A builder of assembly and gauging cells needs a three-jaw pneumatic parallel gripper to centre round work, held from outside or from inside a bore. It hangs on a small robot, so height and weight cost payload. Air both opens and closes it. The cells run indoors, dry and free of chips, with a light oil film on the work.

The buyer calls off 3,000 a year under a framework contract and already owns the tooling. The gripper must therefore fit:

- an adapter plate with a 42 mm spigot, 2 mm high, three fixings on a 53 mm circle (M5 from the jaw side or M6 from the base) and a 4 mm pin on that circle, under a jaw
- fingers with two M4 screws 12 mm apart, an 8 mm wide seat and a 3 mm cross key midway
- M5 air fittings in the side, and round 4 mm switches that sense both ends of travel

The buyer's fitters must be able to reseal it with ordinary hand tools.

The maker is a pneumatics firm with machining, grinding, sheet-metal and assembly shops. It has regular suppliers of castings, forgings, profiles, sintered parts, mouldings, rubber, heat treatment, coatings and standard parts.

| Need | Target or limit |
|---|---|
| Force per jaw, either way, at 5 bar, 30 mm above the finger seat | 130 N |
| Travel per jaw | 4 mm |
| Payload, friction 0.2, safety factor 4 | 1.8 kg |
| Air supply | 1.5 to 7 bar; proof 1.5 times the maximum |
| Duty | 60 cycles a minute |
| Envelope, jaws open, no fingers | 80 mm diameter, 55 mm high |
| Mass | 0.45 kg at most |
| Centring repeatability, same part and pressure | 0.05 mm |
| Temperature | -10 to 60 °C |
| Price | €160 at most |

# The design

**What the jaws must deliver**

The payload needs 1.8 × 9.81 × 4 / (3 × 0.2) = 118 N a jaw, so the 130 N target governs. At 7 bar that becomes 130 × 7/5 = 182 N, acting 30 mm above the finger seat. Two more cases matter: proof pressure of 10.5 bar, and one jaw meeting the work alone and taking the whole piston force.

**One piston or three**

| Layout | At the brief's limits | Verdict |
|---|---|---|
| A radial cylinder behind each jaw | 130 N at 5 bar needs at least 18 mm of bore each, before friction | Jaws are not coupled, so centring needs a further mechanism |
| Central piston and three bell cranks | Fits | Three levers and three pins more, each adding play |
| Central piston and a wedge with three sloping keys | Fits | Chosen: one moving piece drives and couples all three jaws |

The keys are T-shaped and run in T-grooves in the jaws, so the wedge both pushes and pulls. No return springs are needed.

**Bore and ramp**

Closing is the weaker stroke, because the 12 mm rod takes area. With a 40 mm bore, 5 bar gives 628 N opening and about 572 N closing. The ramp stands 40° from the axis, so the piston moves 4 / tan 40° = 4.77 mm. The ideal closing force is 572 / (3 × tan 40°) = 227 N a jaw. Friction on the ramp, and in a guide loaded by a 30 mm finger, brings this to an estimated 132 N closing and 142 N opening, still to be tested.

A 32 mm bore gives an ideal 137 N closing, which leaves only about 5% for friction. A 30° ramp gives more force, but needs 2.2 mm more stroke, and stroke counts twice in the height: under the piston's stop and under the cover. I keep 40° for a short gripper. The force margin is thin and rests on estimated friction, so it stays open: if the test falls short, the ramp must come nearer the axis, for which the height limit leaves 55 - 49 = 6 mm.

**Fitting the cylinder inside the buyer's bolt circle**

The 53 mm circle, M6 threads and 1.5 mm of metal outside them give a 62 mm body. Inside, the retaining ring's 44.5 mm groove leaves 1.25 mm to the threads, so the cylinder can hardly grow. The 42 mm recess for the spigot also seats the rear cap.

The M6 holes are drilled 5.1 mm right through, so the M5 screws pass from above. That is only 0.1 mm of clearance, so the buyer must be asked how closely his adapter's threads are placed.

To save height, the rod guide hangs 4.5 mm below the cylinder's roof into a hollow in the piston. It has one land, 5.7 mm long. A jaw working alone pushes the rod sideways with an estimated 700 N at 7 bar, after friction on the ramp and in the rod guide: 700 / (12 × 5.7) = 10 MPa on average, and more at the land's edges. With the rod tilted by 0.07 mm over the land, the piston's lower rim moves 0.07 / 5.7 × 17.4 = 0.21 mm. The rim has 0.3 mm to the bore, so only the seal touches.

**Keys and jaw guides**

With one jaw taking the full closing force at 7 bar, its key carries 801 / sin 40° = 1,250 N. Each side of the T is 2.6 mm thick and takes half of that about 1.1 mm from the web. The key is weakest with the jaws closed, where its thin upper end is in the groove: 623 × 1.1 / 4.7 mm³ = 146 MPa, which is low for this steel, whose core yields at about 600 MPa.

The finger load acts about 42 mm above the key: 182 × 42 = 7.6 N m. Open, a jaw keeps about 18 mm of guide. Over two-thirds of that, the couple is 640 N. The body's lips are thinnest under the cover recess, at 2.54 mm. Half the couple, 2.15 mm from the root and spread over 9 mm, gives about 70 MPa. A jaw working alone triples it to about 210 MPa. Aluminium 6061-T6 may yield at 240 MPa, and repeated loads at the slot's sharp root are too much for it. Before release the lips must be thickened, out of the same 6 mm of height, and worked out for fatigue. The jaws slide directly in the hard-anodised body, without liners. This serves the price.

Both faces of each key and groove are ground within 0.01 mm. Together they move a finger by 0.02 / cos 40° = 0.03 mm at most.

**Pieces at 3,000 a year**

| Piece | Material | Process and what it asks |
|---|---|---|
| Body, 1 | Aluminium 6061-T6 | Sawn from an extrusion, turned, milled, hard anodised; the switch grooves run full height, so the profile brings them and saves milling them |
| Jaw, 3 | Stainless steel 420 | Milled from bar, hardened, ground; a casting would still need the grinding |
| Wedge, 1 | Case-hardening steel 16MnCr5 | Turned, milled, case hardened, ground, nickel plated; a different steel and surface from the jaws, against galling |
| Piston, 1 | Aluminium 6061-T6 | Turned; rim, grooves and rod seat in one chucking |
| Rear cap, 1 | Aluminium 6061-T6 | Turned, anodised |
| Cover, 1 | Stainless steel 304 | Laser-cut, countersunk; no press tool |
| Bumper, 1 | TPU | Injection moulded |
| Magnet washer, 1 | NBR | Cut on a steel-rule die; takes up the magnet's end play |

Bought parts are the split magnet ring, piston seal, rod seal, two O-rings, retaining ring, M5 piston bolt and three M3 cover screws. All seals are nitrile, which suits the temperature range and a film of mineral oil.

**Air in, nothing electrical inside**

The lower port opens the jaws and the upper one closes them. At 100 mm/s the piston draws 1,257 × 100 = 126 cm³/s. Through a 2 mm drilling that is 40 m/s, and a stroke takes 0.05 s.

The upper port's drilling is set 1 mm below its thread's axis, because at thread height most of it would lie above the roof. It stays 0.4 mm clear of the piston seal's groove at full stroke. The lower one enters a relief 41.4 mm across, which the free seal passes untouched at assembly.

Hoses and switch cables stay outside. The switches slide into four grooves and sense the piston's magnet.

**Getting the wedge into three jaws**

1. Push the rod seal up into the guide from below.
2. Slide the jaws in and leave them far out.
3. Hold the wedge 9.5 mm above its closed place. Push each jaw in until its stop meets a key's tip, 6.5 mm from closed.
4. Lower the wedge. The keys enter the grooves and draw the jaws shut.
5. Open the jaws and fit the cover and its screws.
6. Push the dressed piston in from below and tighten its bolt to 5.1 N m.
7. Fit the cap and retaining ring.

To reseal the piston, a fitter needs circlip pliers, an M4 screw to draw the cap, and a 4 mm key. The rod seal also needs the cover off, the wedge out and a simple mandrel to seat it. The buyer's fitters won't have one, so one comes with every seal kit, at the price of one more small piece. It is turned from acetal and pushed by hand: an 11.5 mm pilot enters the 12 mm rod hole, and a 14.4 mm shoulder follows the seal through the groove's 15 mm lip.

**Check against the brief**

| Target | Verdict |
|---|---|
| 130 N a jaw | To be tested; estimates are 132 N closing and 142 N opening |
| 4 mm travel | Met: 4 mm |
| 1.8 kg | To be tested with the force; 130 N would hold 2.0 kg |
| 1.5 to 7 bar, proof 10.5 | To be tested; the cap puts 1.5 kN on its ring at proof |
| 60 cycles a minute | Stroke time is ample, 2 × 0.05 = 0.1 s of each second; wear to be tested, once the slots' lips are thickened |
| 80 × 55 mm | Open: 70.8 mm over the open jaws' corners, 49 mm high before the slots' lips are thickened, and without the check valves, whose place must still be worked out |
| 0.45 kg | Open: planned at 0.35 kg; a tally of the pieces gives about 0.38 kg, without the check valves and the thicker lips, which must still be weighed |
| 0.05 mm repeatability | To be tested |
| -10 to 60 °C | To be tested |
| Buyer's plate, fingers, fittings, switches | Met in size, but for the places of the adapter's M5 threads; sensing at both ends of travel to be tested |
| Hand-tool service | Met for the piston and cap seals; missed for the rod seal, which needs the mandrel from its kit: the buyer must agree to that, or the seal's groove must change |
| 3,000 a year, €160 | Not costed, which must be done before release; the extruded grooves, liner-free guides and laser-cut cover serve it, the check valves add to it |

Weak spots I accept:

- The guide's 0.06 mm play lets an unloaded fingertip rock by about 0.15 mm either way. Gripping takes it up one way.
- Lone-jaw contact loads the short rod guide at its edges. I accept this only if the edge pressure, still to be worked out, and a wear test allow it; if not, the land must be longer.
- With the jaws open, the cover's notches are partly uncovered and there are no wipers, so chips could enter.
- The bumper covers part of the piston at the start of closing, so starting at 1.5 bar needs a test.

One I do not accept: the ramp does not lock, so when vented the gripper lets go, and up to 1.8 kg can fall on someone. A safe hold without air is missed. Before release, each air line needs a pilot-operated check valve with a manual vent at the gripper. Their type and place must still be worked out: the envelope leaves (80 - 62) / 2 = 9 mm beside the body, and the mass limit leaves 0.45 - 0.38 = 0.07 kg for both and for the thicker lips. How long the trapped air holds the work, and whether the valves open at 1.5 bar, must be tested. The model still lacks the thicker lips, the check valves, their manual vents and the seal kit's mandrel.

design.py (build123d, millimetres) builds the pieces and their assembly, and ends with product, the parts list, where each made piece names the folder of its shop programs. Its other words: bodies: what moves as one, the first standing still; joins: how the copies of a body hold; joints: a tree, each at 0 in the pose drawn; flexible: thin and springy; stops: copies that meet at the end of a range; loops: pins that close a linkage; order: each copy with the way it comes from, and how far; show: about six seconds of the product at work; along: threaded on before the wire is fixed; yearly: how many are made in a year; spec: the ratings, loads, sizes and flows of such a product; aside: pushed off its place meanwhile; drives: what moves each axis; tools: tool points with their payload; tolerances: datums, sizes and fits that matter, by piece.

FILE: design.py
"""Three-jaw pneumatic parallel gripper, 40 mm bore, drawn closed.

A double-acting piston lifts a wedge. Three sloping T-keys on the wedge run in
T-grooves in the jaws' feet, and push or pull the jaws along radial T-slots.
"""

import math

from build123d import *


# ---- Main sizes
BODY_D = 62
HEIGHT = 49
JAW_PROUD = 3
BODY_H = HEIGHT - JAW_PROUD
CLOSED_R, OPEN_R = 10, 14  # the jaws' inner ends
TRAVEL = OPEN_R - CLOSED_R
JAW_ANGLES = (0, 120, 240)
BOLT_ANGLES = tuple(a + 60 for a in JAW_ANGLES)  # bolt pockets and cover screws
BORE = 40
RAMP = 40  # of the keys, from the axis
SLOPE = math.tan(math.radians(RAMP))
STROKE = TRAVEL / SLOPE
EDGE = 0.3  # broken edges

# ---- Threads: diameter, pitch, tap drill
M3, M4, M5, M6 = (3, 0.5, 2.5), (4, 0.7, 3.3), (5, 0.8, 4.2), (6, 1, 5.1)
DRILL_POINT = 118

# ---- Body, outside
TOP_CHAMFER, BASE_CHAMFER = 2, 0.5
SEAM_Z, SEAM_DEPTH = 32.5, 0.2  # V-line where the turned head meets the barrel
BOLT_R = 26.5  # three M5 bolts from above or M6 from below, on a circle of 53
POCKET_W, POCKET_DEPTH = 9.5, 9
POCKET_FLARE_R = math.sqrt((BODY_D / 2) ** 2 - (POCKET_W / 2) ** 2) - EDGE  # where the chamfers of a pocket's mouth begin
BOLT_TAP = 12  # M6 from the base
PIN_D, PIN_DEPTH, PIN_ANGLE = 4, 4, 120  # 4 H9 locating pin hole in the base
PIN_PILOT, PIN_DRILL = 3.8, 4.6
SENSOR_R, SENSOR_D = 27, 4.3  # C-slots for round 4 mm cylinder switches
SENSOR_NECK, SENSOR_FLARE_R, SENSOR_LIP = 3.4, 29.4, 0.5
FLANK = 20  # sensor grooves and ports stand so many degrees beside their pocket
SENSOR_ANGLES = tuple(a + side * FLANK for a in BOLT_ANGLES[:2] for side in (-1, 1))

# ---- Air ports, M5 x 0.8: angle, height, height of the drilling into the bore
CLOSE_PORT = (BOLT_ANGLES[2] - FLANK, 27, 26)
OPEN_PORT = (BOLT_ANGLES[2] + FLANK, 10, 10)
SPOT_D, SPOT_DEPTH = 10, 1
SPOT_R = BODY_D / 2 - SPOT_DEPTH
PORT_TAP, PORT_DRILL = 6, 7.3  # for fittings with 4 of thread
PASSAGE_D, PASSAGE_R = 2, 19  # the drilling and where it ends

# ---- Cylinder
SEAT_D = 42  # 42 H9 locating recess for a spigot 2 high, and the cap's seat
# The ring bears 1.5 kN at proof pressure, a twentieth of its rating, so 2.5 of bore behind it is enough.
RING_Z, RING_D, RING_SLOT, RING_T = 2.5, 44.5, 1.85, 1.75  # DIN 472 ring and groove
LEAD, LEAD_RISE = 0.6, 0.35  # 30 degree lead-ins for the cap's O-ring, at the mouth and behind the ring's groove
SEAT_Z = 8.65  # a 45 degree shoulder stops the cap
PORT_RELIEF_D, PORT_RELIEF_Z = 41.4, 11.2  # wider than the free piston seal, which so passes the opening port untouched
SHOULDER_Z = SEAT_Z + (SEAT_D - PORT_RELIEF_D) / 2
BORE_Z, ROOF_Z = 13.1, 26.5  # the bore begins after a 20 degree lead-in
CHAMBER_D, CHAMBER_Z = 17, 31.5  # the wedge's room
WELL_R = 13.5  # centre of the round end of each key's well

# ---- Rod guide: a hub under the roof gives the rod one hard-anodised land, 5.7 long.
# A jaw that meets the work alone pushes the rod against it with 700 N at 7 bar, 10 MPa.
GUIDE_D, GUIDE_Z = 20, 22
ROD_HOLE, ROD_PLAY = 12, 0.05  # the rod's nickel takes 0.01 of the play
ROD_D = ROD_HOLE - ROD_PLAY
GLAND_D, GLAND_W, GLAND_Z = 16, 2.5, 23  # the rod seal's groove, half open toward the pressure
GLAND_LIP_D, GLAND_MOUTH_D, GLAND_LEAD = 15, 15.8, 0.7  # the seal is pushed straight in, heel first, and snaps behind this lip

# ---- Jaws and their T-slots
NECK_W = 7.99  # inside 8 h9, for the finger
FOOT_W, FOOT_H = 16, 7
FLOOR_Z = 34.5
JAW_H = HEIGHT - FLOOR_Z
JAW_END = 30.5
JAW_MID = (CLOSED_R + JAW_END) / 2
GUIDE_PLAY, FLANK_PLAY = 0.06, 0.3  # round the neck and over the foot; beside the foot
SLOT_W, TEE_W, TEE_H = NECK_W + GUIDE_PLAY, FOOT_W + FLANK_PLAY, FOOT_H + GUIDE_PLAY
RELIEF = 0.7  # grease channel under each jaw
CROSS_W, CROSS_DEPTH = 3.01, 2  # inside 3 H9: the slot that locates the finger
FINGER_PITCH = 12
FINGER_HOLES = (JAW_MID - FINGER_PITCH / 2, JAW_MID + FINGER_PITCH / 2)
FINGER_TAP, FINGER_DRILL = 8, 9.5  # M4
FOOT_CHAMFER, PAD_CHAMFER = 0.4, 0.5
NOSE_R, NOSE_W, NOSE_END = 5, 11, 10  # the foot's tapered inner end
NOSE_DROP = 0.2  # it lies under the ground lands
STOP_R, STOP_H, STOP_LEAD = 8.5, 9.2, 0.5  # pushed in until this face meets its key's tip, a jaw has its groove under the key
THROAT_R = 11.3  # the neck stands back where it passes the cover
BROW_GAP = 0.4  # under the inner end that overhangs the cover
BROW_Z = BODY_H + BROW_GAP - FLOOR_Z

# ---- Wedge
KEY_R = 11.2  # where a key's underside crosses the slot floor, closed
KEY_W, KEY_T, WEB_W = 7, 2.6, 3.2
KEY_PLAY, KEY_BAND = 0.07, 0.01  # both faces of each key and groove are ground to this band: 0.02 to 0.10 of play once plated
KEY_SIDE_PLAY, WEB_PLAY, KEY_LEAD = 0.4, 0.6, 0.6  # the lead-in round a key's tip takes up its play in the neck slot
LIP_T, LIP_ROOM = 3, 3.5  # the jaw's hooks, and the room for them under a key
HEAD_Z, HEAD_H, HEAD_D = 32, 6.8, 30
HUB_D, HUB_FILLET = 13, 3.5
ROD_L, ROD_LEAD, ROD_LEAD_RISE = 17.3, 0.6, 0.3  # the lead-in for the seal leaves its end a broad seat
NECKING_D, NECKING_W = 11.4, 0.8  # grinding relief under the head
ROD_TAP, ROD_DRILL = 8, 10  # M5

# ---- Cover
RECESS_D, COVER_PLAY = 32, 0.4
COVER_T = 1.9  # 14 gauge sheet
COVER_Z = BODY_H - COVER_T
NOTCH_W, NOTCH_R = NECK_W + 0.6, THROAT_R - 0.4  # for the jaws' necks
SCREW_R, SCREW_HOLE, SINK_D = 11.5, 3.4, 6.3  # ISO 15065 countersink: the heads lie flush
SCREW_L, SCREW_TAP, SCREW_DRILL = 8, 7, 8  # M3
SCREW_HEAD_D, CROSS_SPAN, CROSS_BLADE, CROSS_DEEP = 5.5, 3.2, 0.7, 1.8  # ISO 7046, recess H1

# ---- Rear cap
CAP_D, CAP_H = SEAT_D - 0.06, 4.4
CAP_Z = RING_Z + RING_T
CAP_HUB_D, CAP_HUB_H = 22, RING_T  # inside the ring, and flush with it
DISH_D, DISH_DEPTH = 17, 1.15  # the piston's boss rests in it
PULLER_TAP, PULLER_DRILL = 3, 4.1  # blind M4 by which the cap is drawn for service
CAP_GROOVE_D, CAP_GROOVE_W = 39.6, 2
CAP_ORING = (39, 1.5)

# ---- Piston; heights count from the boss that rests on the cap
PISTON_Z = CAP_Z + CAP_H - DISH_DEPTH
PISTON_D, PISTON_H = BORE - 0.6, 13.6  # the rim stays off the bore with the rod cocked to its limit in the guide
BOSS_D, BOSS_H = 16, 3.5
HOLLOW_D, HOLLOW_Z = GUIDE_D + 1, 9.3  # room for the rod guide
GROOVE_D, GROOVE_W, LAND = 32, 3.15, 1.3  # for the seal above and the magnet below
SEAL_Z = PISTON_H - LAND - GROOVE_W
MAGNET_Z = SEAL_Z - LAND - GROOVE_W
SPIGOT_Z = HEAD_Z - ROD_L - PISTON_Z  # the rod's end stands here
BOLT_L, BOLT_HOLE, BOLT_HEAD_D, BOLT_HEAD_H, BOLT_KEY = 10, 5.5, 8.5, 3.5, 4  # M5 with a low head
BOLT_BORE_D, BOLT_SEAT_Z = 9.5, 3.8  # the web over the head bears the bolt's 5 kN with 80 MPa of shear
BOLT_ORING = (6, 1.5)
ORING_SEAT_D, ORING_SEAT_DEPTH = 9.3, 1.15
BUMPER_D, BUMPER_BORE, BUMPER_T = 28, 21.5, 2
BUMPER_GRIP, DOVETAIL = 0.2, 20  # it snaps under the sloping wall of its recess
BUMPER_Z = ROOF_Z - STROKE - BUMPER_T - PISTON_Z  # it meets the roof when the jaws are open
DOVETAIL_SLOPE = math.tan(math.radians(DOVETAIL))
DOVETAIL_D = BUMPER_D + 2 * (PISTON_H - EDGE - BUMPER_Z) * DOVETAIL_SLOPE  # at the recess's floor
MAGNET_D, MAGNET_T, MAGNET_SPLIT, WASHER_T = 39, 2.5, 0.5, 0.8
SEAL_W, SEAL_SQUEEZE = 2.7, 0.5  # piston seal
CUP_H, CUP_SQUEEZE = 2, 0.15  # rod seal
RING_LUG, RING_B, RING_HOLE, RING_GAP = 5.9, 4.1, 2.5, 7.1  # DIN 472

# ---- Ratings
MOST_BAR, RATED_BAR = 7, 5
GRIP, FINGER_L = 130, 30  # newtons a jaw at the rated pressure, so far above the pads
PISTON_AREA = math.pi * BORE**2 / 4

BELOW = (Align.CENTER, Align.CENTER, Align.MAX)
ABOVE = (Align.CENTER, Align.CENTER, Align.MIN)


def polar(radius, angle, z=0):
    return (radius * math.cos(math.radians(angle)), radius * math.sin(math.radians(angle)), z)


def port_plane(angle, z):
    """On a port's spot face, with z pointing out of the body."""
    return Plane(polar(SPOT_R, angle, z), x_dir=(0, 0, 1), z_dir=polar(1, angle))


def key_plane(angle, z):
    """Square to a key: x across it, y from its underside into it; z is the height of the slot floor."""
    down = Vector(polar(SLOPE, angle, -1))
    return Plane(polar(KEY_R, angle, z), x_dir=polar(1, angle + 90), z_dir=down)


def on_key(angle, z, across, out, rise):
    """A point of a key or its groove: so far across it and out of its underside, where that has risen so far over the slot floor."""
    return tuple(key_plane(angle, z).from_local_coords((across, out, -rise / math.cos(math.radians(RAMP)))))


def drill_point(d):
    return d / 2 / math.tan(math.radians(DRILL_POINT / 2))


def blind_hole(d, depth, pilot, pilot_depth, flat=False):
    """The room of a tapped or reamed hole with its chamfer and its drilled pilot, from z = 0 down."""
    tip = pilot_depth + (0 if flat else drill_point(pilot))
    with BuildPart(mode=Mode.PRIVATE) as hole:
        with BuildSketch(Plane.XZ):
            Polygon((0, 0), (d / 2 + EDGE, 0), (d / 2, -EDGE), (d / 2, -depth), (pilot / 2, -depth), (pilot / 2, -pilot_depth), (0, -tip), align=None)
        revolve(axis=Axis.Z)
    return hole.part


def sensor_groove():
    """One C-slot with its flared mouth, on the +x side of the body's section."""
    half, flare = SENSOR_NECK / 2, 3
    with BuildSketch(mode=Mode.PRIVATE) as groove:
        Polygon((SENSOR_R, -half), (SENSOR_FLARE_R, -half), (SENSOR_FLARE_R + flare, -half - flare),
                (SENSOR_FLARE_R + flare, half + flare), (SENSOR_FLARE_R, half), (SENSOR_R, half), align=None)
        with Locations((SENSOR_R, 0)):
            Circle(SENSOR_D / 2)
        fillet(groove.vertices().filter_by(lambda v: abs(abs(v.Y) - half) < 1e-3), SENSOR_LIP)
    return groove.sketch


def radial_slot(centre, width):
    """A slot with a round inner end that runs out of the body along +x."""
    with BuildSketch(mode=Mode.PRIVATE) as slot:
        SlotCenterPoint((centre + BODY_D / 4, 0), (centre, 0), width)
    return slot.sketch


def pocket_mouth():
    """What the chamfers take off the sides and the sill of a bolt pocket on +x; z = 0 is its floor."""
    r, half = BODY_D / 2, POCKET_W / 2
    sweep = math.degrees(math.asin(half / r))
    with BuildPart(mode=Mode.PRIVATE) as mouth:
        with BuildSketch():
            Polygon((POCKET_FLARE_R, -half), (r + 1, POCKET_FLARE_R - r - 1 - half), (r + 1, r + 1 - POCKET_FLARE_R + half), (POCKET_FLARE_R, half), align=None)
        extrude(amount=POCKET_DEPTH)
        with BuildSketch(Plane.XZ.rotated((0, 0, -sweep))):
            Polygon((r - EDGE, 0), (r + EDGE, -2 * EDGE), (r + EDGE, 0), align=None)
        revolve(axis=Axis.Z, revolution_arc=2 * sweep)
    return mouth.part


def turned_to(angles):
    return Locations(*[Rot(0, 0, a) for a in angles])


def make_body():
    r = BODY_D / 2
    groove, neck, tee, pocket = sensor_groove(), radial_slot(0, SLOT_W), radial_slot(NOSE_END, TEE_W), radial_slot(BOLT_R, POCKET_W)
    neck_rim, pocket_rim = radial_slot(0, SLOT_W + 2 * EDGE), radial_slot(BOLT_R, POCKET_W + 2 * EDGE)
    screw_hole, pin_hole = blind_hole(M3[0], SCREW_TAP, M3[2], SCREW_DRILL), blind_hole(PIN_D, PIN_DEPTH, PIN_PILOT, PIN_DRILL)
    port, mouth = blind_hole(M5[0], PORT_TAP, M5[2], PORT_DRILL, flat=True), pocket_mouth()
    with BuildPart() as body:
        # Turned shape: barrel and head; cover recess, wedge chamber, rod guide with its seal groove, bore, port relief, cap seat and ring groove
        with BuildSketch(Plane.XZ):
            Polygon((SEAT_D / 2 + LEAD_RISE, 0), (r - BASE_CHAMFER, 0), (r, BASE_CHAMFER),
                    (r, SEAM_Z - SEAM_DEPTH), (r - SEAM_DEPTH, SEAM_Z), (r, SEAM_Z + SEAM_DEPTH),
                    (r, BODY_H - TOP_CHAMFER), (r - TOP_CHAMFER, BODY_H),
                    (RECESS_D / 2 + EDGE, BODY_H), (RECESS_D / 2, BODY_H - EDGE), (RECESS_D / 2, COVER_Z),
                    (CHAMBER_D / 2, COVER_Z), (CHAMBER_D / 2, CHAMBER_Z),
                    (ROD_HOLE / 2 + EDGE, CHAMBER_Z), (ROD_HOLE / 2, CHAMBER_Z - EDGE), (ROD_HOLE / 2, GLAND_Z),
                    (GLAND_LIP_D / 2, GLAND_Z), (GLAND_LIP_D / 2, GUIDE_Z + GLAND_LEAD), (GLAND_MOUTH_D / 2, GUIDE_Z),
                    (GUIDE_D / 2, GUIDE_Z), (GUIDE_D / 2, ROOF_Z), (BORE / 2, ROOF_Z), (BORE / 2, BORE_Z),
                    (PORT_RELIEF_D / 2, PORT_RELIEF_Z), (PORT_RELIEF_D / 2, SHOULDER_Z), (SEAT_D / 2, SEAT_Z), (SEAT_D / 2, LEAD), align=None)
            with Locations((0, GLAND_Z)):
                Rectangle(GLAND_D / 2, GLAND_W, align=Align.MIN, mode=Mode.SUBTRACT)
            with Locations((SEAT_D / 2, RING_Z)):
                Rectangle((RING_D - SEAT_D) / 2, RING_SLOT, align=Align.MIN, mode=Mode.SUBTRACT)
                Polygon((0, RING_SLOT), (LEAD_RISE, RING_SLOT), (0, RING_SLOT + LEAD), align=None, mode=Mode.SUBTRACT)
        revolve(axis=Axis.Z)

        # Sensor grooves, countersunk where the switch goes in
        with BuildSketch():
            with turned_to(SENSOR_ANGLES):
                add(groove)
        extrude(amount=BODY_H, mode=Mode.SUBTRACT)
        with Locations(*[polar(SENSOR_R, a, BODY_H) for a in SENSOR_ANGLES]):
            Cone(SENSOR_D / 4, SENSOR_D / 2 + EDGE, SENSOR_D / 4 + EDGE, align=BELOW, mode=Mode.SUBTRACT)

        # T-slots, and the wells into which the keys sink
        with BuildSketch(Plane.XY.offset(FLOOR_Z - RELIEF)):
            with turned_to(JAW_ANGLES):
                add(neck)
        extrude(amount=JAW_H, mode=Mode.SUBTRACT)
        with BuildSketch(Plane.XY.offset(FLOOR_Z)):
            with turned_to(JAW_ANGLES):
                add(tee)
        extrude(amount=TEE_H, mode=Mode.SUBTRACT)
        with BuildSketch(Plane.XY.offset(FLOOR_Z + TEE_H)):  # chamfers that clear the root of the jaw's neck
            with turned_to(JAW_ANGLES):
                add(neck_rim)
        extrude(amount=2 * EDGE, taper=45, mode=Mode.SUBTRACT)
        with BuildSketch(Plane.XY.offset(CHAMBER_Z)):
            with PolarLocations(WELL_R / 2, 3):
                SlotCenterToCenter(WELL_R, SLOT_W)
        extrude(amount=FLOOR_Z - CHAMBER_Z, mode=Mode.SUBTRACT)

        # Bolt pockets with their holes
        with BuildSketch(Plane.XY.offset(BODY_H)):
            with turned_to(BOLT_ANGLES):
                add(pocket)
        extrude(amount=-POCKET_DEPTH, mode=Mode.SUBTRACT)
        with BuildSketch(Plane.XY.offset(BODY_H)):
            with turned_to(BOLT_ANGLES):
                add(pocket_rim)
        extrude(amount=2 * EDGE, dir=(0, 0, -1), taper=45, mode=Mode.SUBTRACT)
        with Locations(*[Location((0, 0, BODY_H - POCKET_DEPTH), (0, 0, a)) for a in BOLT_ANGLES]):
            add(mouth, mode=Mode.SUBTRACT)
        with Locations(*[polar(BOLT_R, a, BODY_H - POCKET_DEPTH) for a in BOLT_ANGLES]):
            CounterSinkHole(M6[2] / 2, M6[2] / 2 + EDGE, BODY_H, 90)
        with Locations(*[Location(polar(BOLT_R, a), (180, 0, 0)) for a in BOLT_ANGLES]):
            CounterSinkHole(M6[0] / 2, M6[0] / 2 + EDGE, BOLT_TAP, 90)
        with Locations(Location(polar(BOLT_R, PIN_ANGLE), (180, 0, 0))):
            add(pin_hole, mode=Mode.SUBTRACT)

        # Cover screws
        with Locations(*[polar(SCREW_R, a, COVER_Z) for a in BOLT_ANGLES]):
            add(screw_hole, mode=Mode.SUBTRACT)

        # Air ports
        for angle, z, passage_z in (CLOSE_PORT, OPEN_PORT):
            with Locations(port_plane(angle, z)):
                Cylinder(SPOT_D / 2, 2 * SPOT_DEPTH, align=ABOVE, mode=Mode.SUBTRACT)
                add(port, mode=Mode.SUBTRACT)
            with Locations(port_plane(angle, passage_z)):
                Cylinder(PASSAGE_D / 2, SPOT_R - PASSAGE_R, align=BELOW, mode=Mode.SUBTRACT)
    return body.part


def make_jaw():
    """x is the radius when closed, z = 0 the foot's underside."""
    finger_hole = blind_hole(M4[0], FINGER_TAP, M4[2], FINGER_DRILL)
    with BuildPart() as jaw:
        # Foot
        with BuildSketch():
            Polygon((NOSE_R, -NOSE_W / 2), (NOSE_END, -FOOT_W / 2), (JAW_END, -FOOT_W / 2),
                    (JAW_END, FOOT_W / 2), (NOSE_END, FOOT_W / 2), (NOSE_R, NOSE_W / 2), align=None)
        extrude(amount=FOOT_H)
        chamfer(jaw.edges().filter_by(Axis.Z, reverse=True).filter_by(Axis.Y, reverse=True), FOOT_CHAMFER)
        with Locations((STOP_R, 0, FOOT_H)):
            Box(STOP_R, FOOT_W, NOSE_DROP, align=(Align.MAX, Align.CENTER, Align.MAX), mode=Mode.SUBTRACT)

        # Neck with its two pads, and the stop under the cover
        with BuildSketch(Plane.XZ):
            Polygon((STOP_R, FOOT_H), (JAW_END, FOOT_H), (JAW_END, JAW_H), (CLOSED_R, JAW_H),
                    (CLOSED_R, BROW_Z), (THROAT_R, BROW_Z), (THROAT_R, STOP_H), (STOP_R, STOP_H), align=None)
        extrude(amount=NECK_W / 2, both=True)
        with BuildSketch(Plane.XY.offset(FOOT_H)):  # lead-ins for the slot
            with Locations(*[Location((STOP_R, side * NECK_W / 2), 45) for side in (-1, 1)]):
                Rectangle(STOP_LEAD * math.sqrt(2), STOP_LEAD * math.sqrt(2))
        extrude(amount=STOP_H - FOOT_H, mode=Mode.SUBTRACT)
        with Locations((JAW_MID, 0, JAW_H)):
            Box(CROSS_W, FOOT_W, CROSS_DEPTH, align=BELOW, mode=Mode.SUBTRACT)
        chamfer(jaw.edges().group_by(Axis.Z)[-1], PAD_CHAMFER)
        with Locations(*[(x, 0, JAW_H) for x in FINGER_HOLES]):
            add(finger_hole, mode=Mode.SUBTRACT)

        # Sloping T-groove for the wedge's key, and the face of its hooks
        with BuildSketch(key_plane(0, 0)):
            with Locations((0, KEY_T / 2)):
                Rectangle(KEY_W + KEY_SIDE_PLAY, KEY_T + KEY_PLAY)
            Rectangle(WEB_W + WEB_PLAY, 2 * LIP_T, align=(Align.CENTER, Align.MAX))
            with Locations((0, -LIP_T)):
                Rectangle(FOOT_W, LIP_T, align=(Align.CENTER, Align.MAX))
        extrude(amount=2 * FOOT_H, both=True, mode=Mode.SUBTRACT)
    return jaw.part


def make_wedge():
    """z = 0 is the head's underside; the rod points down."""
    bolt_hole = blind_hole(M5[0], ROD_TAP, M5[2], ROD_DRILL)
    with BuildPart() as wedge:
        # Three-armed head
        with BuildSketch() as star:
            Circle(HUB_D / 2)
            with PolarLocations(HEAD_D / 2, 3):
                Rectangle(HEAD_D, KEY_W)
            fillet(star.vertices().filter_by(lambda v: math.hypot(v.X, v.Y) < HUB_D), HUB_FILLET)
            Circle(HEAD_D / 2, mode=Mode.INTERSECT)
        extrude(amount=HEAD_H)

        # Each arm becomes a T-key: its ramp, and the room for the jaw's hooks behind it
        for angle in JAW_ANGLES:
            with BuildSketch(key_plane(angle, FLOOR_Z - HEAD_Z)):
                with Locations((0, KEY_T)):
                    Rectangle(2 * KEY_W, KEY_W, align=(Align.CENTER, Align.MIN))
                with GridLocations(WEB_W + KEY_W, 0, 2, 1):
                    Rectangle(KEY_W, LIP_ROOM, align=(Align.CENTER, Align.MAX))
            extrude(amount=2 * HEAD_H, both=True, mode=Mode.SUBTRACT)

        # Lead-ins round the keys' tips
        with BuildSketch(Plane.XZ):
            Polygon((HEAD_D / 2 - KEY_LEAD, 0), (HEAD_D / 2 + KEY_LEAD, 0), (HEAD_D / 2 + KEY_LEAD, 2 * KEY_LEAD), align=None)
        revolve(axis=Axis.Z, mode=Mode.SUBTRACT)
        for angle in JAW_ANGLES:
            with BuildSketch(Plane(polar(KEY_R, angle), x_dir=polar(1, angle + 90), z_dir=polar(1, angle))):
                with GridLocations(KEY_W, 0, 2, 1):
                    Rectangle(KEY_LEAD * math.sqrt(2), KEY_LEAD * math.sqrt(2), rotation=45)
            extrude(amount=HEAD_D / 2 - KEY_R, mode=Mode.SUBTRACT)

        # Rod, tapped for the piston bolt
        with BuildSketch(Plane.XZ):
            Polygon((0, 0), (0, -ROD_L), (ROD_D / 2 - ROD_LEAD_RISE, -ROD_L), (ROD_D / 2, ROD_LEAD - ROD_L), (ROD_D / 2, -NECKING_W),
                    (NECKING_D / 2, -NECKING_W), (NECKING_D / 2, 0), align=None)
        revolve(axis=Axis.Z)
        with Locations(Location((0, 0, -ROD_L), (180, 0, 0))):
            add(bolt_hole, mode=Mode.SUBTRACT)
    return wedge.part


def make_piston():
    r = PISTON_D / 2
    with BuildPart() as piston:
        with BuildSketch(Plane.XZ):
            Polygon((BOLT_BORE_D / 2, 0), (BOSS_D / 2 - EDGE, 0), (BOSS_D / 2, EDGE), (BOSS_D / 2, BOSS_H),
                    (r - EDGE, BOSS_H), (r, BOSS_H + EDGE), (r, PISTON_H - EDGE), (r - EDGE, PISTON_H),
                    (BUMPER_D / 2 + EDGE, PISTON_H), (BUMPER_D / 2, PISTON_H - EDGE), (DOVETAIL_D / 2, BUMPER_Z),
                    (HOLLOW_D / 2, BUMPER_Z), (HOLLOW_D / 2, HOLLOW_Z),
                    (ROD_HOLE / 2 + EDGE, HOLLOW_Z), (ROD_HOLE / 2, HOLLOW_Z - EDGE), (ROD_HOLE / 2, SPIGOT_Z),
                    (ORING_SEAT_D / 2, SPIGOT_Z), (ORING_SEAT_D / 2, SPIGOT_Z - ORING_SEAT_DEPTH),
                    (BOLT_HOLE / 2, SPIGOT_Z - ORING_SEAT_DEPTH), (BOLT_HOLE / 2, BOLT_SEAT_Z), (BOLT_BORE_D / 2, BOLT_SEAT_Z), align=None)
            with Locations((GROOVE_D / 2, MAGNET_Z), (GROOVE_D / 2, SEAL_Z)):
                Rectangle(r, GROOVE_W, align=Align.MIN, mode=Mode.SUBTRACT)
        revolve(axis=Axis.Z)
    return piston.part


def make_cap():
    """z = 0 is the face that bears on the ring."""
    puller = blind_hole(M4[0], PULLER_TAP, M4[2], PULLER_DRILL, flat=True)
    with BuildPart() as cap:
        Cylinder(CAP_D / 2, CAP_H, align=ABOVE)
        chamfer(cap.edges().filter_by(GeomType.CIRCLE), EDGE)
        Cylinder(CAP_HUB_D / 2, CAP_HUB_H, align=BELOW)
        chamfer(cap.edges().group_by(Axis.Z)[0], EDGE)
        with Locations((0, 0, CAP_H)):
            Cylinder(DISH_D / 2, DISH_DEPTH, align=BELOW, mode=Mode.SUBTRACT)
        with Locations(Location((0, 0, -CAP_HUB_H), (180, 0, 0))):
            add(puller, mode=Mode.SUBTRACT)
        with BuildSketch(Plane.XZ):
            with Locations((CAP_GROOVE_D / 2, CAP_H / 2)):
                Rectangle(CAP_H, CAP_GROOVE_W, align=(Align.MIN, Align.CENTER))
        revolve(axis=Axis.Z, mode=Mode.SUBTRACT)
    return cap.part


def make_cover():
    with BuildPart() as cover:
        with BuildSketch():
            Circle((RECESS_D - COVER_PLAY) / 2)
            with PolarLocations(NOTCH_R, 3):
                Rectangle(NOTCH_R, NOTCH_W, align=(Align.MIN, Align.CENTER), mode=Mode.SUBTRACT)
        extrude(amount=COVER_T)
        with Locations(*[polar(SCREW_R, a, COVER_T) for a in BOLT_ANGLES]):
            CounterSinkHole(SCREW_HOLE / 2, SINK_D / 2, counter_sink_angle=90)
    return cover.part


def make_bumper():
    foot = (DOVETAIL_D + BUMPER_GRIP) / 2
    with BuildPart() as bumper:
        with BuildSketch(Plane.XZ):
            Polygon((BUMPER_BORE / 2, 0), (foot, 0), (foot - BUMPER_T * DOVETAIL_SLOPE, BUMPER_T), (BUMPER_BORE / 2, BUMPER_T), align=None)
        revolve(axis=Axis.Z)
    return bumper.part


def make_magnet_washer():
    """Squeezed beside the magnet, it takes up the groove's end play."""
    with BuildPart() as washer:
        with BuildSketch():
            Circle(MAGNET_D / 2)
            Circle(GROOVE_D / 2, mode=Mode.SUBTRACT)
        extrude(amount=WASHER_T)
    return washer.part


# ---- Bought parts


def make_magnet():
    """Split, so that it opens over the piston's rim."""
    with BuildPart() as magnet:
        with BuildSketch():
            Circle(MAGNET_D / 2)
            Circle(GROOVE_D / 2, mode=Mode.SUBTRACT)
            Rectangle(MAGNET_SPLIT, MAGNET_D, align=(Align.CENTER, Align.MAX), mode=Mode.SUBTRACT)
        extrude(amount=MAGNET_T)
    return magnet.part


def make_piston_seal():
    """Double-acting seal of oval section, drawn free; z = 0 is its middle."""
    depth = (BORE - GROOVE_D) / 2 + SEAL_SQUEEZE
    with BuildPart() as seal:
        with BuildSketch(Plane.XZ):
            with Locations(((GROOVE_D + depth) / 2, 0)):
                SlotOverall(depth, SEAL_W)
        revolve(axis=Axis.Z)
    return seal.part


def make_rod_seal():
    """U-cup, drawn free: its heel at z = 0, its lips down toward the pressure."""
    inner, outer = ROD_D / 2, GLAND_D / 2
    mid, lip = (inner + outer) / 2, (outer - inner) / 4
    with BuildPart() as seal:
        with BuildSketch(Plane.XZ):
            Polygon((inner + CUP_SQUEEZE, 0), (inner - CUP_SQUEEZE, lip - CUP_H), (inner, -CUP_H), (mid - lip, -CUP_H), (mid, -CUP_H / 2),
                    (mid + lip, -CUP_H), (outer, -CUP_H), (outer + CUP_SQUEEZE, lip - CUP_H), (outer - CUP_SQUEEZE, 0), align=None)
        revolve(axis=Axis.Z)
    return seal.part


def make_oring(bore, cord):
    with BuildPart() as ring:
        Torus((bore + cord) / 2, cord / 2)
    return ring.part


def make_retaining_ring():
    outer = RING_D / 2
    reach, across = outer - RING_LUG + RING_HOLE, RING_GAP / 2 + RING_HOLE  # a plier hole from the middle of the ring, and of the gap
    turn = math.asin(across / reach)
    with BuildPart() as ring:
        with BuildSketch() as flat:
            Circle(outer + RING_B)
            with Locations((0, -0.2 * RING_B)):
                Circle(outer - 0.8 * RING_B, mode=Mode.SUBTRACT)  # off centre: the ring thins toward its lugs
            with Locations(Rot(0, 0, math.degrees(turn))):
                with Locations((-RING_GAP / 4, -outer)):
                    Rectangle(2 * RING_HOLE + RING_GAP / 2, 2 * RING_LUG)
            mirror(about=Plane.YZ)
            Circle(outer, mode=Mode.INTERSECT)
            Rectangle(RING_GAP, 2 * outer, align=(Align.CENTER, Align.MAX), mode=Mode.SUBTRACT)
            fillet(flat.vertices(), 0.2 * RING_B)
            with Locations(*[(side * across, -reach * math.cos(turn)) for side in (-1, 1)]):
                Circle(RING_HOLE / 2, mode=Mode.SUBTRACT)
        extrude(amount=RING_T)
    return ring.part


def make_piston_bolt():
    with BuildPart() as bolt:
        Cylinder(BOLT_HEAD_D / 2, BOLT_HEAD_H, align=ABOVE)
        Cylinder(M5[0] / 2, BOLT_L, align=BELOW)
        ends = bolt.edges().filter_by(GeomType.CIRCLE).sort_by(Axis.Z)
        chamfer([ends[0], ends[-1]], M5[1] / 2)
        with BuildSketch(Plane.XY.offset(BOLT_HEAD_H)):
            RegularPolygon(BOLT_KEY / 2, 6, major_radius=False)
        extrude(amount=-BOLT_HEAD_H / 2, mode=Mode.SUBTRACT)
    return bolt.part


def make_cover_screw():
    """Countersunk, cross recess; z = 0 is the top of its head."""
    r = M3[0] / 2
    with BuildPart() as screw:
        with BuildSketch(Plane.XZ):
            Polygon((0, 0), (0, -SCREW_L), (r - EDGE, -SCREW_L), (r, EDGE - SCREW_L), (r, r - SINK_D / 2),
                    (SCREW_HEAD_D / 2, (SCREW_HEAD_D - SINK_D) / 2), (SCREW_HEAD_D / 2, 0), align=None)
        revolve(axis=Axis.Z)
        for plane in (Plane.XZ, Plane.YZ):
            with BuildSketch(plane):
                Polygon((-CROSS_SPAN / 2, 0), (-CROSS_BLADE, -CROSS_DEEP), (CROSS_BLADE, -CROSS_DEEP), (CROSS_SPAN / 2, 0), align=None)
            extrude(amount=CROSS_BLADE / 2, both=True, mode=Mode.SUBTRACT)
        Cone(CROSS_BLADE / 2, CROSS_SPAN / 3, CROSS_DEEP, align=BELOW, mode=Mode.SUBTRACT)
    return screw.part


if __name__ == "__main__":
    jaw, cover_screw = make_jaw(), make_cover_screw()
    assembly = Compound(children=[
        Location() * make_body(),  # Body-1
        *[Location((0, 0, FLOOR_Z), (0, 0, a)) * jaw for a in JAW_ANGLES],  # Jaw
        Location((0, 0, HEAD_Z)) * make_wedge(),  # Wedge-1
        Location((0, 0, COVER_Z)) * make_cover(),  # Cover-1
        *[Location(polar(SCREW_R, a, BODY_H)) * cover_screw for a in BOLT_ANGLES],  # Cover screw
        Location((0, 0, GLAND_Z + GLAND_W)) * make_rod_seal(),  # Rod seal-1
        Location((0, 0, PISTON_Z)) * make_piston(),  # Piston-1
        Location((0, 0, PISTON_Z + SEAL_Z + GROOVE_W / 2)) * make_piston_seal(),  # Piston seal-1
        Location((0, 0, PISTON_Z + MAGNET_Z)) * make_magnet_washer(),  # Magnet washer-1
        Location((0, 0, PISTON_Z + MAGNET_Z + GROOVE_W - MAGNET_T)) * make_magnet(),  # Magnet-1
        Location((0, 0, PISTON_Z + BUMPER_Z)) * make_bumper(),  # Bumper-1
        Location((0, 0, PISTON_Z + SPIGOT_Z - ORING_SEAT_DEPTH / 2)) * make_oring(*BOLT_ORING),  # Bolt O-ring-1
        Location((0, 0, PISTON_Z + BOLT_SEAT_Z), (180, 0, 0)) * make_piston_bolt(),  # Piston bolt-1
        Location((0, 0, CAP_Z)) * make_cap(),  # Rear cap-1
        Location((0, 0, CAP_Z + CAP_H / 2)) * make_oring(*CAP_ORING),  # Cap O-ring-1
        Location((0, 0, RING_Z)) * make_retaining_ring(),  # Retaining ring-1
    ])

UP, DOWN = [0, 0, 1], [0, 0, -1]
JAWS = [(f"jaw {n}", f"Jaw-{n}", a) for n, a in enumerate(JAW_ANGLES, 1)]
KEY_RISE = (HEAD_Z + HEAD_H - FLOOR_Z) / 2  # middle of a key's hold in its jaw, over the slot floor
KEY_MID = KEY_R + KEY_T / 2 / math.cos(math.radians(RAMP)) - KEY_RISE * SLOPE
ENTRY = HEAD_D / 2 - STOP_R  # how far out a jaw stands when its stop meets the key's tip
ENTRY_LIFT = FLOOR_Z + FOOT_H - HEAD_Z  # the wedge is then held so high, with its tips just over the jaws' noses
IN_PORT = SPOT_R - 1
GUIDE_MID = (GLAND_Z + GLAND_W + CHAMBER_Z) / 2
LAND_Y = (NECK_W + FOOT_W) / 4  # middle of the lands beside a jaw's neck
SLOT_FACES = [(LAND_Y, FLOOR_Z), (LAND_Y, FLOOR_Z + TEE_H), *[(side * SLOT_W / 2, COVER_Z) for side in (-1, 1)]]  # y and z on floor, ceiling and flanks
HOOK_Y = (WEB_W + WEB_PLAY + KEY_W) / 4  # middle of the strips on which a key pulls
# Across and out of the key's underside, and the band: the pushing face, the two pulling faces and the flanks
KEY_FACES = [(0, KEY_T, KEY_BAND), *[(side * HOOK_Y, 0, KEY_BAND) for side in (-1, 1)], *[(side * KEY_W / 2, KEY_T / 2, 0.05) for side in (-1, 1)]]
GROOVE_FACES = [(0, KEY_T + KEY_PLAY / 2, KEY_BAND), *[(side * HOOK_Y, -KEY_PLAY / 2, KEY_BAND) for side in (-1, 1)],
                *[(side * (KEY_W + KEY_SIDE_PLAY) / 2, KEY_T / 2, 0.05) for side in (-1, 1)]]

product = {
    "name": "Three-jaw pneumatic parallel gripper, 40 mm bore",
    "yearly": 3000,
    "pieces": {
        "Body": {"folder": "body", "material": "aluminium 6061-T6", "finish": "silver anodised aluminium"},
        "Jaw": {"folder": "jaw", "material": "stainless steel 420", "finish": "stainless steel"},
        "Wedge": {"folder": "wedge", "material": "case-hardening steel 16MnCr5", "finish": "nickel steel"},  # 60 HRC on the jaws' 50: unlike steels don't gall
        "Cover": {"folder": "cover", "material": "stainless steel 304", "finish": "polished stainless steel"},
        "Piston": {"folder": "piston", "material": "aluminium 6061-T6", "finish": "aluminium"},
        "Rear cap": {"folder": "rear_cap", "material": "aluminium 6061-T6", "finish": "silver anodised aluminium"},
        "Bumper": {"folder": "bumper", "material": "TPU", "finish": "#d9b25c plastic"},
        "Magnet washer": {"folder": "magnet_washer", "material": "rubber NBR", "finish": "black rubber"},
        "Magnet": {"bought": "flexible neodymium magnet ring 39 x 32 x 2.5, split, magnetised along, 0.55 T", "material": "rubber-bonded neodymium", "finish": "black rubber", "grams": 5},  # 7 mT at the switches
        "Piston seal": {"bought": "pneumatic piston seal 40 x 32 x 2.7, double-acting, NBR", "material": "rubber NBR", "finish": "black rubber", "grams": 1.5},
        "Rod seal": {"bought": "pneumatic rod seal 12 x 16 x 2, u-cup, NBR", "material": "rubber NBR", "finish": "black rubber", "grams": 0.2},
        "Cap O-ring": {"bought": "ORING 39x1.5", "material": "rubber NBR"},
        "Bolt O-ring": {"bought": "ORING 6x1.5", "material": "rubber NBR"},
        "Retaining ring": {"bought": "bore circlip DIN 472 42 x 1.75, groove 44.5 x 1.85", "material": "spring steel", "finish": "blackened spring steel", "grams": 5.4, "flexible": True},
        "Piston bolt": {"bought": "low-head socket cap screw M5 x 10, head 8.5 x 3.5, 4 mm key, 10.9, with thread lock", "material": "steel", "finish": "blackened steel", "grams": 2.5,
                        "threads": [{"male": True, "d": M5[0], "pitch": M5[1], "from": [0, 0, 0], "to": [0, 0, -BOLT_L]}]},
        "Cover screw": {"bought": "countersunk screw ISO 7046 M3 x 8, cross recess, with thread lock", "material": "steel", "finish": "nickel steel", "grams": 0.5,
                        "threads": [{"male": True, "d": M3[0], "pitch": M3[1], "from": [0, 0, (M3[0] - SINK_D) / 2], "to": [0, 0, -SCREW_L]}]},
    },
    "bodies": {
        "body": ["Body-1"],
        "piston": ["Piston-1", "Wedge-1", "Piston bolt-1", "Bolt O-ring-1", "Piston seal-1", "Magnet-1", "Magnet washer-1", "Bumper-1"],
        **{name: [copy] for name, copy, _ in JAWS},
    },
    "joins": [["Bumper-1", "Piston-1", "snap"]],
    "joints": [
        {"name": "piston", "type": "slide", "on": "body", "moves": "piston", "at": [0, 0, GUIDE_MID], "axis": UP, "range": [0, STROKE]},
        *[{"name": name, "type": "slide", "on": "body", "moves": name, "at": polar(JAW_MID, a, FLOOR_Z + FOOT_H / 2), "axis": polar(1, a), "range": [0, TRAVEL]} for name, _, a in JAWS],
    ],
    "stops": [{"joint": "piston", "at": 0, "between": ["Piston-1", "Rear cap-1"]},
              {"joint": "piston", "at": STROKE, "between": ["Bumper-1", "Body-1"]}],
    "loops": [{"between": ["piston", name], "type": "slot", "at": polar(KEY_MID, a, FLOOR_Z + KEY_RISE), "axis": polar(1, a + 90),
               "along": tuple(key_plane(a, FLOOR_Z).z_dir)} for name, _, a in JAWS],
    # Supply: air at 1.5 to 7 bar from an outside 5/2 valve; the lower port opens, the upper one closes.
    # There are no wires inside: the user's 24 V switches slide into the grooves and sense the piston's magnet.
    # The forces are the opening stroke's; the rod takes 9% off the closing stroke's
    "drives": [{"joint": "piston", "by": ["Body-1", "Piston-1"], "rated": round(PISTON_AREA * RATED_BAR / 10), "peak": int(PISTON_AREA * MOST_BAR / 10), "speed": 100, "brake": False}],
    # The three jaws hold the payload together, on the axis, by friction; it is listed on one
    "tools": [{"on": "Jaw-1", "at": [JAW_MID, 0, HEIGHT], "payload_kg": 1.8}],
    "order": [
        {"put": ["Body-1"]},
        {"put": ["Rod seal-1"], "from": DOWN, "travel": 30},  # heel first, on a mandrel; seals, bore and rod get pneumatic grease
        *[{"put": [copy], "from": polar(1, a), "travel": 30} for _, copy, a in JAWS],  # T-slots, T-grooves and keys get 1 g of lithium grease with MoS2
        # The wedge is held at ENTRY_LIFT, and each jaw is pushed in until its stop meets the key's tip, ENTRY from closed.
        # Lowered from there, the keys enter their grooves and draw the jaws shut.
        {"put": ["Wedge-1"], "path": [[0, 0, ENTRY_LIFT], [0, 0, 25]], "aside": {copy: polar(ENTRY, a) for _, copy, a in JAWS}},
        # With the jaws open, the cover passes their inner ends
        {"put": ["Cover-1"], "from": UP, "travel": 10, "aside": {"Wedge-1": [0, 0, STROKE], **{copy: polar(TRAVEL, a) for _, copy, a in JAWS}}},
        {"put": ["Cover screw-1", "Cover screw-2", "Cover screw-3"], "from": UP, "travel": 15},  # 0.6 N m
        {"group": "piston", "steps": [
            {"put": ["Piston-1"]},
            {"put": ["Magnet washer-1"], "from": DOWN, "travel": 10},
            {"put": ["Magnet-1"], "from": DOWN, "travel": 10},
            {"put": ["Piston seal-1"], "from": UP, "travel": 10},
            {"put": ["Bumper-1"], "from": UP, "travel": 10},
            {"put": ["Bolt O-ring-1"], "from": UP, "travel": 10}]},
        {"put": ["@piston"], "from": DOWN, "travel": 30},
        {"put": ["Piston bolt-1"], "from": DOWN, "travel": 30},  # 5.1 N m, with thread lock
        {"group": "cap", "steps": [{"put": ["Rear cap-1"]}, {"put": ["Cap O-ring-1"], "from": UP, "travel": 10}]},
        {"put": ["@cap"], "from": DOWN, "travel": 15},  # held by its puller thread
        {"put": ["Retaining ring-1"], "from": DOWN, "travel": 10},  # closed with circlip pliers
    ],
    "show": [{"move": {"piston": STROKE}, "seconds": 1.2}, {"move": {"piston": 0}, "seconds": 1.2},
             {"move": {"piston": STROKE}, "seconds": 0.6}, {"move": {"piston": STROKE / 2}, "seconds": 0.6},
             {"move": {"piston": STROKE}, "seconds": 1.2}, {"move": {"piston": 0}, "seconds": 1.2}],
    "tolerances": {
        "Body": {"general": "ISO 2768-mK", "datums": [[BOLT_R, 0, 0], [SEAT_D / 2, 0, (CAP_Z + SEAT_Z) / 2]],
                 "features": [{"at": [BORE / 2, 0, (BORE_Z + ROOF_Z) / 2], "size": "H8", "position": 0.03, "ra": 0.4},
                              {"at": [SEAT_D / 2, 0, (CAP_Z + SEAT_Z) / 2], "size": "H9", "ra": 0.8},
                              {"at": [SEAT_D / 2, 0, (LEAD + RING_Z) / 2], "size": "H9"},
                              {"at": [ROD_HOLE / 2, 0, GUIDE_MID], "size": "H7", "position": 0.03, "ra": 0.4},
                              {"at": [GLAND_D / 2, 0, GLAND_Z + GLAND_W / 2], "size": "H9"},
                              {"at": polar(BOLT_R, PIN_ANGLE, PIN_DEPTH / 2), "d": PIN_D, "size": "H9", "position": 0.1},
                              *[{"at": tuple(Vector(JAW_MID, y, z).rotate(Axis.Z, a)), "place": 0.02} for a in JAW_ANGLES for y, z in SLOT_FACES]]},
        # The groove is placed from the cross slot, and the keys from the rod: together they move a finger 0.03 at most
        "Jaw": {"datums": [[JAW_MID, 0, 0], [JAW_MID, -NECK_W / 2, (FOOT_H + BROW_Z) / 2], [JAW_MID - CROSS_W / 2, 0, JAW_H - CROSS_DEPTH / 2]],
                "features": [{"at": [JAW_MID, NECK_W / 2, (FOOT_H + BROW_Z) / 2], "place": 0.01},
                             *[{"at": [JAW_MID, side * LAND_Y, FOOT_H], "place": 0.01} for side in (-1, 1)],
                             {"at": [JAW_MID + CROSS_W / 2, 0, JAW_H - CROSS_DEPTH / 2], "place": 0.01},
                             *[{"at": on_key(0, 0, across, out, KEY_RISE), "place": band} for across, out, band in GROOVE_FACES]]},
        "Wedge": {"datums": [[(ROD_D + M5[0]) / 4, 0, -ROD_L], [ROD_D / 2, 0, -ROD_L / 2]],
                  "features": [{"at": [ROD_D / 2, 0, -ROD_L / 2], "size": "h6", "ra": 0.4},
                               *[{"at": on_key(a, FLOOR_Z - HEAD_Z, across, out, 0), "place": band} for a in JAW_ANGLES for across, out, band in KEY_FACES]]},
        "Piston": {"datums": [[(ROD_HOLE + ORING_SEAT_D) / 4, 0, SPIGOT_Z], [ROD_HOLE / 2, 0, (SPIGOT_Z + HOLLOW_Z) / 2]],
                   "features": [{"at": [ROD_HOLE / 2, 0, (SPIGOT_Z + HOLLOW_Z) / 2], "size": "H7"},
                                *[{"at": [PISTON_D / 2, 0, z - LAND / 2], "size": "h9", "position": 0.03} for z in (MAGNET_Z, SEAL_Z, PISTON_H)],
                                {"at": [GROOVE_D / 2, 0, SEAL_Z + GROOVE_W / 2], "size": "h9", "position": 0.05},
                                {"at": [BOLT_ORING[0] / 2 + 1, 0, SPIGOT_Z - ORING_SEAT_DEPTH], "place": 0.05}]},
        "Rear cap": {"features": [*[{"at": [CAP_D / 2, 0, z], "size": "h8"} for z in (2 * EDGE, CAP_H - 2 * EDGE)],
                                  {"at": [CAP_GROOVE_D / 2, 0, CAP_H / 2], "size": "h9"}]},
    },
    "spec": {
        "size": [BODY_D, BODY_D, HEIGHT], "grams": 350, "celsius": [-10, 60],
        "mates": [["Body-1", "M5"], ["Body-1", "M6"], ["Body-1", "PCD 53"], ["Jaw-1", "M4"]],
        "flows": [{"of": "air", "bar": MOST_BAR, "in": polar(IN_PORT, *OPEN_PORT[:2]), "out": polar(BOSS_D, OPEN_PORT[0], OPEN_PORT[2]), "bore": 1.2},
                  {"of": "air", "bar": MOST_BAR, "in": polar(IN_PORT, *CLOSE_PORT[:2]), "out": polar(BOSS_D, CLOSE_PORT[0], ROOF_Z - STROKE / 2), "bore": 1.2}],
        "work": [{"drive": "piston", "by": "fluid", "out": "jaw 1", "travel": TRAVEL, "newtons": len(JAWS) * GRIP, "rated": round(PISTON_AREA * RATED_BAR / 10)}],  # the force of all three jaws, listed on one
        "loads": [{"in": "Body-1", "bar": 1.5 * MOST_BAR},  # proof pressure
                  *[{"on": copy, "newtons": GRIP * MOST_BAR / RATED_BAR, "way": polar(1, a), "at": polar(JAW_MID, a, HEIGHT + FINGER_L)} for _, copy, a in JAWS]],
    },
}
